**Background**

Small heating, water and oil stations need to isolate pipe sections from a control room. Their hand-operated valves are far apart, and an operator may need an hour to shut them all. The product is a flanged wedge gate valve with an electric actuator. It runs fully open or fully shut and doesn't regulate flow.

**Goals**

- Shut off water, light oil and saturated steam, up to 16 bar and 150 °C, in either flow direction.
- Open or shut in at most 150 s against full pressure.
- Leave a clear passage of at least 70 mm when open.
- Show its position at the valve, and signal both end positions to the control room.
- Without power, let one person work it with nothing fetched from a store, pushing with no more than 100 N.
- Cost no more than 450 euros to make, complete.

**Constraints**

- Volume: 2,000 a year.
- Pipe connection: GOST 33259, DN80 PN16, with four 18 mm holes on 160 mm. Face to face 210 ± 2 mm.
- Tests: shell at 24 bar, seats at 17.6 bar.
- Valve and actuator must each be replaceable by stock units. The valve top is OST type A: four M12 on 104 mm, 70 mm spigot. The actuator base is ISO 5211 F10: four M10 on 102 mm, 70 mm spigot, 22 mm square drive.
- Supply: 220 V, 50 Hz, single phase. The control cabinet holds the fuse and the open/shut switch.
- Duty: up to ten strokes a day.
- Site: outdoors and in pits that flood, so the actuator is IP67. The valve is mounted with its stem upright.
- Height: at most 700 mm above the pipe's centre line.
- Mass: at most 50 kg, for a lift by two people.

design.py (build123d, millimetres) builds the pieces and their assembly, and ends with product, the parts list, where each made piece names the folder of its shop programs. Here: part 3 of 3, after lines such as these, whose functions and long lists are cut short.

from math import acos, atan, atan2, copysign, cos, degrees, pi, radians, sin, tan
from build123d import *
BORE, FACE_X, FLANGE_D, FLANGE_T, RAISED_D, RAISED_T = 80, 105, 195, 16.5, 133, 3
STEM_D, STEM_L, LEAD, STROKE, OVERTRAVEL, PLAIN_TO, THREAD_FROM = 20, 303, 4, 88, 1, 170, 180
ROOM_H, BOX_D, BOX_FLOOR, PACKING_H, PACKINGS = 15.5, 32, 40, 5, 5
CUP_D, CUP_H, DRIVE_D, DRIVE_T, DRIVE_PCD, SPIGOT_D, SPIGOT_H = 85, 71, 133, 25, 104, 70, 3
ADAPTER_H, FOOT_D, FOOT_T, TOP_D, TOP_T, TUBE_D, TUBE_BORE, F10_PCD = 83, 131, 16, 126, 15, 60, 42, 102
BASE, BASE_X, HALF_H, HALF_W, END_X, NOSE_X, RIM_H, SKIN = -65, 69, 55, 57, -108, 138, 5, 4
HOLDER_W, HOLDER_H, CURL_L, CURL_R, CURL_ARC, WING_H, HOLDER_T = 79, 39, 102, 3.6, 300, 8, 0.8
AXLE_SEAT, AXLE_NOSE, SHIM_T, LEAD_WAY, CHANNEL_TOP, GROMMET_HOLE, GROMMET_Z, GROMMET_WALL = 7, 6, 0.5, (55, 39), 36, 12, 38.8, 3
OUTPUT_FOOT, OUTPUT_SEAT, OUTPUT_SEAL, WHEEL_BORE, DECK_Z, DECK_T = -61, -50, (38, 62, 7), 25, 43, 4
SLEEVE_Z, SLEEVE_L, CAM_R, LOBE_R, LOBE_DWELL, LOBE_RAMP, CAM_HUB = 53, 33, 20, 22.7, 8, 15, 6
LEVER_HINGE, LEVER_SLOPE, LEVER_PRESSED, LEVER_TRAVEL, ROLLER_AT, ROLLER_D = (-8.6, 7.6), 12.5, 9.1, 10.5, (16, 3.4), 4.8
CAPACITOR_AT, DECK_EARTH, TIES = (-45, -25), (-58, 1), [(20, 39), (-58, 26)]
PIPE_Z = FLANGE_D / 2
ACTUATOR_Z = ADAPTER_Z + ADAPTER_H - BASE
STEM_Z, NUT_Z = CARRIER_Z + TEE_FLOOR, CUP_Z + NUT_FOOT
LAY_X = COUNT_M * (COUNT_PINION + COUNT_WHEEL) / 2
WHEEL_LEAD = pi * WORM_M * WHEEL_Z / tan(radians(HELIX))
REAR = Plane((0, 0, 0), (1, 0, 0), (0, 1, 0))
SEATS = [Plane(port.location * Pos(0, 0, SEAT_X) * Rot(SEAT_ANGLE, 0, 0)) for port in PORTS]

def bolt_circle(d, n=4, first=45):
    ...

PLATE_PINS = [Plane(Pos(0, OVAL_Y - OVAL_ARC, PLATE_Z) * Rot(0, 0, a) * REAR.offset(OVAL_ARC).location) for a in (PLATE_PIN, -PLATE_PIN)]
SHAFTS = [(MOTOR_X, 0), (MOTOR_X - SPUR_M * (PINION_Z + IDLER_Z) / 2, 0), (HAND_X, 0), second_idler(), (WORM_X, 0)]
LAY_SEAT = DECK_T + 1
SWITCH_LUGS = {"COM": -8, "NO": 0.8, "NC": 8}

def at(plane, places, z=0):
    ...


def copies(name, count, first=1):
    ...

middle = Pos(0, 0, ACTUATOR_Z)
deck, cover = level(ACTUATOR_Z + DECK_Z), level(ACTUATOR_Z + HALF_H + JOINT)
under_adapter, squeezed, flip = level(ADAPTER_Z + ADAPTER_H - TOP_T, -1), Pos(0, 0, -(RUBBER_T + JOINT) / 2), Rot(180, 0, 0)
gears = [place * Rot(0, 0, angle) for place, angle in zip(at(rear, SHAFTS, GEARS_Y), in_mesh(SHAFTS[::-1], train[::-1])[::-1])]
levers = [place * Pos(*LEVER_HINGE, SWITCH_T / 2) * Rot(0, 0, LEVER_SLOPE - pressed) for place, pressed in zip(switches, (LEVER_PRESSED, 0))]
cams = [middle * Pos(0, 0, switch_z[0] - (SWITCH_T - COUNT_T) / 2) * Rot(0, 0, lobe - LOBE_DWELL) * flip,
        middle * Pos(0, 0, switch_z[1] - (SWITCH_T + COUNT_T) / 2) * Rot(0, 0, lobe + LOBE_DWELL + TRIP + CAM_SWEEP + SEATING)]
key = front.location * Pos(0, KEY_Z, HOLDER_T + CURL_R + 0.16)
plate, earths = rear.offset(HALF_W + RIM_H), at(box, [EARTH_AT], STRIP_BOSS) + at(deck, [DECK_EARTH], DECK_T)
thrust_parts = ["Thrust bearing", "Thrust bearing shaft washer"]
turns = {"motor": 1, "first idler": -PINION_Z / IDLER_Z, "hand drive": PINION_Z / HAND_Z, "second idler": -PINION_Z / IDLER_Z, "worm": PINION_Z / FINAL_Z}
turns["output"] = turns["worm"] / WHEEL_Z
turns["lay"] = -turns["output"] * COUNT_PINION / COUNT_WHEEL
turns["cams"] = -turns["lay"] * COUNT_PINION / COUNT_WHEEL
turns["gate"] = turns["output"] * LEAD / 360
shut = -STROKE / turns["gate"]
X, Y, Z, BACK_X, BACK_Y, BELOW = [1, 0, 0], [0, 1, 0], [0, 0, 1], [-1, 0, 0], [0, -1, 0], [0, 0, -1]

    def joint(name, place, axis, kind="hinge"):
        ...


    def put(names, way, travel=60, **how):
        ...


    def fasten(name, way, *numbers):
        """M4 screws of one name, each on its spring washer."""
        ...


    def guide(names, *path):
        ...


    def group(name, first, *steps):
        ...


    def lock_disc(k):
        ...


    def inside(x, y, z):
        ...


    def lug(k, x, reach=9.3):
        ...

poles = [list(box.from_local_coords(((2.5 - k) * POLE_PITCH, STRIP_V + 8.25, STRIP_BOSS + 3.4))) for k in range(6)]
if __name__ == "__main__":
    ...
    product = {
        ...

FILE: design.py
        "bodies": {
            "frame": ["Body-1"], "motor": ["Motor shaft-1", "Motor pinion-1", "Pinion set screw-1"],
            "first idler": ["Idler gear-1", "Gear bush-1"], "hand drive": ["Hand gear-1", "Gear bush-2"], "second idler": ["Idler gear-2", "Gear bush-3"],
            "worm": ["Worm shaft-1", "Final gear-1", "Worm key-1", "Worm circlip-1", *copies("Worm bearing inner ring", 2)],
            # Shaft, coupling and nut drive each other by a square and dogs, with 0.1 and 0.2 of play
            "output": ["Output shaft-1", "Worm wheel-1", "Wheel key-1", "Wheel circlip-1", "Lower bearing inner ring-1", "Upper bearing inner ring-1",
                       "Counter spindle-1", "Spindle clip-1", "Coupling-1", "Stem nut-1", "Grease seal-1", *copies("Thrust bearing shaft washer", 2)],
            # The stem's head floats in its T-slot, and the discs rock on the thrust piece until they lie flat
            "gate": ["Stem-1", "Disc carrier-1", "Thrust piece-1", *copies("Disc", 2), *copies("Disc pin", 2)],
            "lay": ["Lay gear-1"], "cams": ["Cam sleeve-1", "Cam wheel-1", "Dial-1", *copies("Limit cam", 2), *copies("Cam set screw", 3)],
            "open limit": ["Switch lever-1"], "shut limit": ["Switch lever-2"], "key": ["Hex key-1"]},
        "joins": [
            # Arc welds, with 309L wire on the seats, which are lapped after them; the beads aren't drawn
            ["Seat ring-1", "Body-1", "weld"], ["Seat ring-2", "Body-1", "weld"], ["Bearing cup-1", "Bonnet-1", "weld"],
            ["Rating label-1", "Housing-1", "glue"], ["Warning label-1", "Top cover-1", "glue"], ["Box label-1", "Terminal box-1", "glue"],
            ["Grommet-1", "Housing-1", "snap"],
            ["Coupling-1", "Stem nut-1", "rests"],  # with 1.5 of end float under the output shaft
            ["Wheel circlip-1", "Output shaft-1", "snap"], ["Worm circlip-1", "Worm shaft-1", "snap"], ["Spindle clip-1", "Counter spindle-1", "snap"],
            # Dowels, grooved pins and shaft seals are oversize as sold, and drawn at their nominal size
            *[[inner, outer, "press"] for outer, inners in {
                "Body-1": copies("Grooved pin", 2), "Disc carrier-1": copies("Disc pin", 2), "Bonnet-1": copies("Swing pin", 2),
                "Stem nut-1": copies("Thrust bearing shaft washer", 2), "Housing-1": ["Output seal-1", "Lower bearing-1", *copies("Deck dowel", 2)],
                "Output shaft-1": ["Lower bearing inner ring-1", "Upper bearing inner ring-1", "Counter spindle-1"],
                "Worm shaft-1": copies("Worm bearing inner ring", 2), "Gear plate-1": ["Short axle-1", *copies("Long axle", 2)],
                "Idler gear-1": ["Gear bush-1"], "Hand gear-1": ["Gear bush-2"], "Idler gear-2": ["Gear bush-3"],
                "Cam wheel-1": ["Cam sleeve-1"], "Gear cover-1": ["Hand drive seal-1", "Plug-1"]}.items() for inner in inners]],
        "joints": [
            *[joint(name, place.position, Y) for name, place in zip(turns, gears)],
            joint("output", middle.position, Z), joint("lay", (LAY_X, 0, deck.origin.Z + LAY_SEAT), Z), joint("cams", (0, 0, ACTUATOR_Z + SLEEVE_Z), Z),
            joint("gate", (0, 0, STEM_Z), Z, "slide"),
            *[{"name": name, "type": "hinge", "on": "frame", "moves": name, "at": list(place.position), "axis": Z, "range": [-pressed, LEVER_TRAVEL - pressed]}
              for name, place, pressed in zip(("open limit", "shut limit"), levers, (LEVER_PRESSED, 0))],
            {"name": "key", "type": "slide", "on": "frame", "moves": "key", "at": list(key.position), "axis": X, "range": [0, CURL_L + 3],
             "comes_out": True, "holds_by": ["Key holder-1", "Hex key-1"]}],
        "bends": [["Key holder-1", "Hex key-1"]],
        # Both discs wedge at once; the back seat is reached only by hand, as the open limit stops the motor 2 before it
        "stops": [{"joint": "gate", "at": -STROKE, "between": ["Disc-1", "Seat ring-1"]}, {"joint": "gate", "at": OVERTRAVEL, "between": ["Stem-1", "Bonnet-1"]}],
        "couples": [{"follows": driven, "drive": driver, "ratio": turns[driven] / turns[driver], "between": between, **({"left": True} if driven == "gate" else {})}
                    for driven, driver, *between in [
                        ("first idler", "motor", "Idler gear-1", "Motor pinion-1"), ("hand drive", "first idler", "Hand gear-1", "Idler gear-1"),
                        ("second idler", "hand drive", "Idler gear-2", "Hand gear-1"), ("worm", "second idler", "Final gear-1", "Idler gear-2"),
                        ("output", "worm", "Worm wheel-1", "Worm shaft-1"), ("gate", "output", "Stem-1", "Stem nut-1"),
                        ("lay", "output", "Lay gear-1", "Counter spindle-1"), ("cams", "lay", "Cam wheel-1", "Lay gear-1")]],
        "followers": [{"joint": name, "between": [f"Switch lever-{k}", f"Limit cam-{k}"], "toward": -1} for k, name in ((1, "open limit"), (2, "shut limit"))],
        # The top cover comes off once more at the end, to set the shut cam with the gate wedged by the key
        "order": [
            {"put": ["Body-1"]},
            *[guide([f"Seat ring-{k}"], list(-20 * seat.z_dir), [0, 0, 200]) for k, seat in enumerate(SEATS, 1)],
            group("gate", "Disc carrier-1", put("Stem-1", X), *lock_disc(1), put("Thrust piece-1", BACK_X), *lock_disc(2)),
            put("@gate", Z, 150), put("Bonnet gasket-1", Z, 320),
            group("bonnet", "Bonnet-1", put("Bearing cup-1", Z),
                  *[guide([name], [0, 0, 45], [80, 0, 0]) for name in copies("Packing ring", PACKINGS)], guide(["Gland-1"], [0, 0, 20], [120, 0, 0]),
                  *[put(f"Swing bolt-{k}", way, aside={"Gland-1": [0, 0, 37]}) for k, way in ((1, X), (2, BACK_X))], put(copies("Swing pin", 2), Y)),
            put("@bonnet", Z, 320),
            *[guide(copies(name, 3, k), [0, 0, lift], [0, 100 * side, 0]) for name, lift in (("Bonnet bolt", 70), ("Bonnet nut", -22)) for k, side in ((1, 1), (4, -1))],
            *[guide([f"Gland nut-{k}"], [0, 0, 24], [100 * side, 0, 0]) for k, side in ((1, 1), (2, -1))],
            put("Name plate-1", Y), *[put(f"Grooved pin-{k}", place.z_dir) for k, place in enumerate(PLATE_PINS, 1)],
            group("nut", "Stem nut-1", *[put([f"{name}-{k}" for name in thrust_parts], way) for k, way in ((1, BELOW), (2, Z))], put("Grease seal-1", Z)),
            put("@nut", Z, 140, lead=-LEAD, at=[0, 0, NUT_Z]), put("Retainer-1", Z, 100), put("Retainer set screw-1", Z),
            put(copies("Adapter stud", 4), Z), put("Coupling-1", Z, 80),
            group("output", "Output shaft-1", put("Wheel key-1", X), put("Worm wheel-1", Z),
                  put("Wheel circlip-1", Z), put(["Upper bearing-1", "Upper bearing inner ring-1"], Z), put("Counter spindle-1", Z)),
            group("motor", "Gear plate-1", put(["Short axle-1", *copies("Long axle", 2)], Y), put(["Motor-1", "Motor shaft-1"], BACK_Y),
                  *fasten("Motor screw", Y), put("Motor pinion-1", Y), put("Pinion set screw-1", Plane(gears[0]).x_dir)),
            group("cams", "Cam sleeve-1", put("Cam wheel-1", Z), put("Limit cam-1", Z), put("Limit cam-2", Z),
                  *[put(f"Cam set screw-{k}", Plane(place).y_dir) for k, place in enumerate(cams, 1)]),
            group("top", "Top cover-1", put("Window seal-1", Z), put("Pane-1", Z), put("Bezel-1", Z), put(copies("Bezel screw", 4), Z), put("Warning label-1", Z)),
            group("gear cover", "Gear cover-1", put("Hand drive seal-1", BACK_Y)),
            group("worm", "Worm shaft-1", *[put([f"Worm bearing-{k}", f"Worm bearing inner ring-{k}"], way) for k, way in ((1, BACK_Y), (2, Y))]),

            # The worm slides in with its bearings before the wheel, which then turns into mesh along its helix
            # The lower bearing's inner ring is backed up through the seal's bore while the shaft is pressed in
            group("actuator", "Housing-1", put("Grommet-1", Z), put(["Lower bearing-1", "Lower bearing inner ring-1"], Z, 130), put("@worm", Y, 130),
                  put("@output", Z, 130, lead=WHEEL_LEAD, at=list(middle.position)), put("Output seal-1", BELOW),
                  put("Worm key-1", X, 8), put(copies("Deck dowel", 2), Z), put("Deck-1", Z, 70), *fasten("Deck screw", Z), put("Lay gear-1", Z), put("@cams", Z),
                  put("Shoulder screw-1", Z), put("Spindle clip-1", X), put("Dial-1", Z), put("Cam set screw-3", BACK_Y),
                  *[step for k in (1, 2) for step in (put(f"Switch insulator-{k}", Z), put([f"Limit switch-{k}", f"Switch lugs-{k}", f"Switch lever-{k}"], BACK_X))],
                  put(copies("Switch screw", 2), Z), put("Capacitor-1", Z), put("Capacitor screw-1", Z),
                  put("Box gasket-1", BACK_X), put("Terminal box-1", BACK_X), *fasten("Box screw", BACK_X), put("Terminal strip-1", BACK_X),
                  put(copies("Strip screw", 2), BACK_X), *fasten("Earth screw", BACK_X, 1), *fasten("Earth screw", Z, 2),
                  put("@motor", Y, 120), *fasten("Plate screw", Y), put("Final gear-1", Y), put("Worm circlip-1", Y), put(copies("Gear shim", 3), Y),
                  *[step for k, gear in enumerate(("Idler gear-1", "Hand gear-1", "Idler gear-2"), 1)
                    for step in (group(f"gear {k}", gear, put(f"Gear bush-{k}", BACK_Y)), put(f"@gear {k}", Y))],
                  put("Gear gasket-1", Y), put("@gear cover", Y), put(copies("Spring washer M5", 6), Y), put(copies("Gear cover screw", 6), Y), put("Plug-1", Y),
                  put(["Cable gland-1", "Cable gland seal-1"], BACK_Y), put("Lid gasket-1", BACK_X), put("Terminal lid-1", BACK_X),
                  *fasten("Lid screw", BACK_X), put("Box label-1", Z), put("Top gasket-1", Z), put("@top", Z), *fasten("Top cover screw", Z),
                  put(copies("Holder stud", 2), BACK_Y), put("Key holder-1", BACK_Y), put(copies("Holder nut", 2), BACK_Y),
                  put(copies("Holder lock nut", 2), BACK_Y), put("Rating label-1", BACK_Y), put("Hex key-1", X, 120),
                  put("Adapter-1", BELOW), *[guide([f"{name}-{k}"], [0, 0, -drop], [x, y, 0]) for name, drop in (("Washer", 5), ("Spring washer M10", 5), ("Actuator bolt", 36))
                                             for k, (x, y, _) in enumerate((place.position for place in at(under_adapter, bolt_circle(F10_PCD))), 1)]),
            put("@actuator", Z, 130), *[guide([f"Adapter nut-{k}"], [0, 0, 22], [x, y, 0]) for k, (x, y) in enumerate(bolt_circle(DRIVE_PCD), 1)]],
        # The supply cable, its 2 A slow fuse and the open/shut switch belong to the plant's control cabinet
        "harnesses": [
            {"name": "Motor circuit", "after": "@motor",  # the leads go up through the grommet just before the motor is home
             "ends": {"strip": {"on": "Terminal strip-1", "by": "ferrule", "at": poles[2], "out": Z, "pins": dict(zip("12345", poles))},
                      "motor": {"on": "Motor-1", "by": "lead", "at": inside(*LEAD_WAY, 22.6), "out": Z, "row": Y, "pitch": 2},
                      **{name: {"on": f"Switch lugs-{k}", "by": "solder", "at": lug(k, 0), "out": BACK_X, "pins": {pin: lug(k, x) for pin, x in SWITCH_LUGS.items()}}
                         for k, name in ((1, "open"), (2, "shut"))}},
             "holds": {"fork": {"at": inside(-82, 18, 62), "along": Y},
                       **{f"tie{k}": {"tie": "Deck-1", "at": inside(x, y, DECK_Z + DECK_T + 2), "along": X} for k, (x, y) in enumerate(TIES, 1)}},
             "runs": [{"via": ["motor", 65, inside(*LEAD_WAY, 42), inside(43, LEAD_WAY[1], 52), "tie1"], "cover": "sleeve"},
                      ["tie1", 85, inside(-25, 36, 49), "tie2", 31, "fork"],
                      ["fork", 97, inside(-90, 5, 45), inside(-100, 0, 32), inside(-116, 0, 32), "strip"],
                      ["fork", 45, "open"], ["fork", 45, "shut"]],
             "wires": [[net, start, end, f"0.5 mm2 {colour}", 0.9] for net, start, end, colour in [
                 ("N", "strip.1", "motor.1", "blue"), ("L OPEN", "strip.2", "open.COM", "brown"), ("L SHUT", "strip.3", "shut.COM", "black"),
                 ("RUN OPEN", "open.NC", "motor.2", "red"), ("RUN SHUT", "shut.NC", "motor.3", "white"),
                 ("IS OPEN", "open.NO", "strip.4", "orange"), ("IS SHUT", "shut.NO", "strip.5", "grey")]]},
            {"name": "Capacitor leads", "after": "@motor",
             "ends": {"cap": {"on": "Capacitor-1", "by": "lead", "at": inside(-88, CAPACITOR_AT[1] + 11.5, 76), "out": Y, "row": X, "pitch": 4},
                      **{name: {"on": f"Switch lugs-{k}", "by": "solder", "at": lug(k, SWITCH_LUGS["NC"], 5), "out": Y} for k, name in ((1, "open"), (2, "shut"))}},
             "holds": {"fork": {"at": inside(-61, 26, 78), "along": X}},
             "runs": [["cap", 55, "fork"], ["fork", 32, "open"], ["fork", 30, "shut"]],
             "wires": [["RUN OPEN", "cap.1", "open.1", "0.5 mm2 red", 0.9], ["RUN SHUT", "cap.2", "shut.1", "0.5 mm2 white", 0.9]]},
            {"name": "Box earth", "after": "Earth screw-1",
             "ends": {"strip": {"on": "Terminal strip-1", "by": "ferrule", "at": poles[5], "out": Z},
                      "box": {"on": "Earth screw-1", "by": "ring M4", "at": list(earths[0].position), "out": BELOW, "row": BACK_X}},
             "runs": [["strip", 26, "box"]], "wires": [["PE", "strip.1", "box.1", "0.75 mm2 green-yellow"]]},
            {"name": "Deck earth", "after": "Earth screw-2",
             "ends": {"box": {"on": "Earth screw-1", "by": "ring M4", "at": list(earths[0].position), "out": BACK_Y, "row": BACK_X},
                      "deck": {"on": "Earth screw-2", "by": "ring M4", "at": list(earths[1].position), "out": BACK_X, "row": Z}},
             "runs": [["box", 75, inside(-116, 5, 33), inside(-100, 5, 33), "deck"]], "wires": [["PE", "box.1", "deck.1", "0.75 mm2 green-yellow"]]}],
        "fills": [{"in": "Housing-1", "of": "lithium EP grease, NLGI 2", "litres": 0.1}],  # packed on worm, wheel and spur gears
        "tolerances": {name: {"general": "ISO 2768-mK", "features": [{"at": list(place.position), "size": "H7", "position": 0.02} for place in at(plane, SHAFTS[2:4], depth)]}
                       for name, plane, depth in (("Housing", REAR, HALF_W - 2), ("Gear plate", Plane.XY, 2))},
        "show": [{"move": {"motor": shut}, "seconds": 3, "steady": True}, {"move": {"motor": 0}, "seconds": 3, "steady": True}],
        "stands": False,
        "mounted": ["Body-1"],
        "spec": {
            "volts": 220, "watts": 200, "ip": 67,
            "mates": [["Housing-1", "F10 actuator"], ["Adapter-1", "F10 valve top"], ["Body-1", "PCD 160"]],  # the last is GOST 33259 DN80 PN16, four holes
            "work": [{"drive": "motor", "by": "motor", "out": "gate", "travel": STROKE, "newtons": 5000, "rated": 850}],  # running thrust; 50 N m gives 24 kN
            "loads": [{"in": "Body-1", "bar": 16}, {"joint": "output", "newton_metres": 50}],
            "flows": [{"of": "water", "bar": 16, "in": [2 - FACE_X, 0, PIPE_Z], "out": [FACE_X - 2, 0, PIPE_Z], "open": {"motor": 0}, "shut": {"motor": shut}, "bore": 78}]},
    }
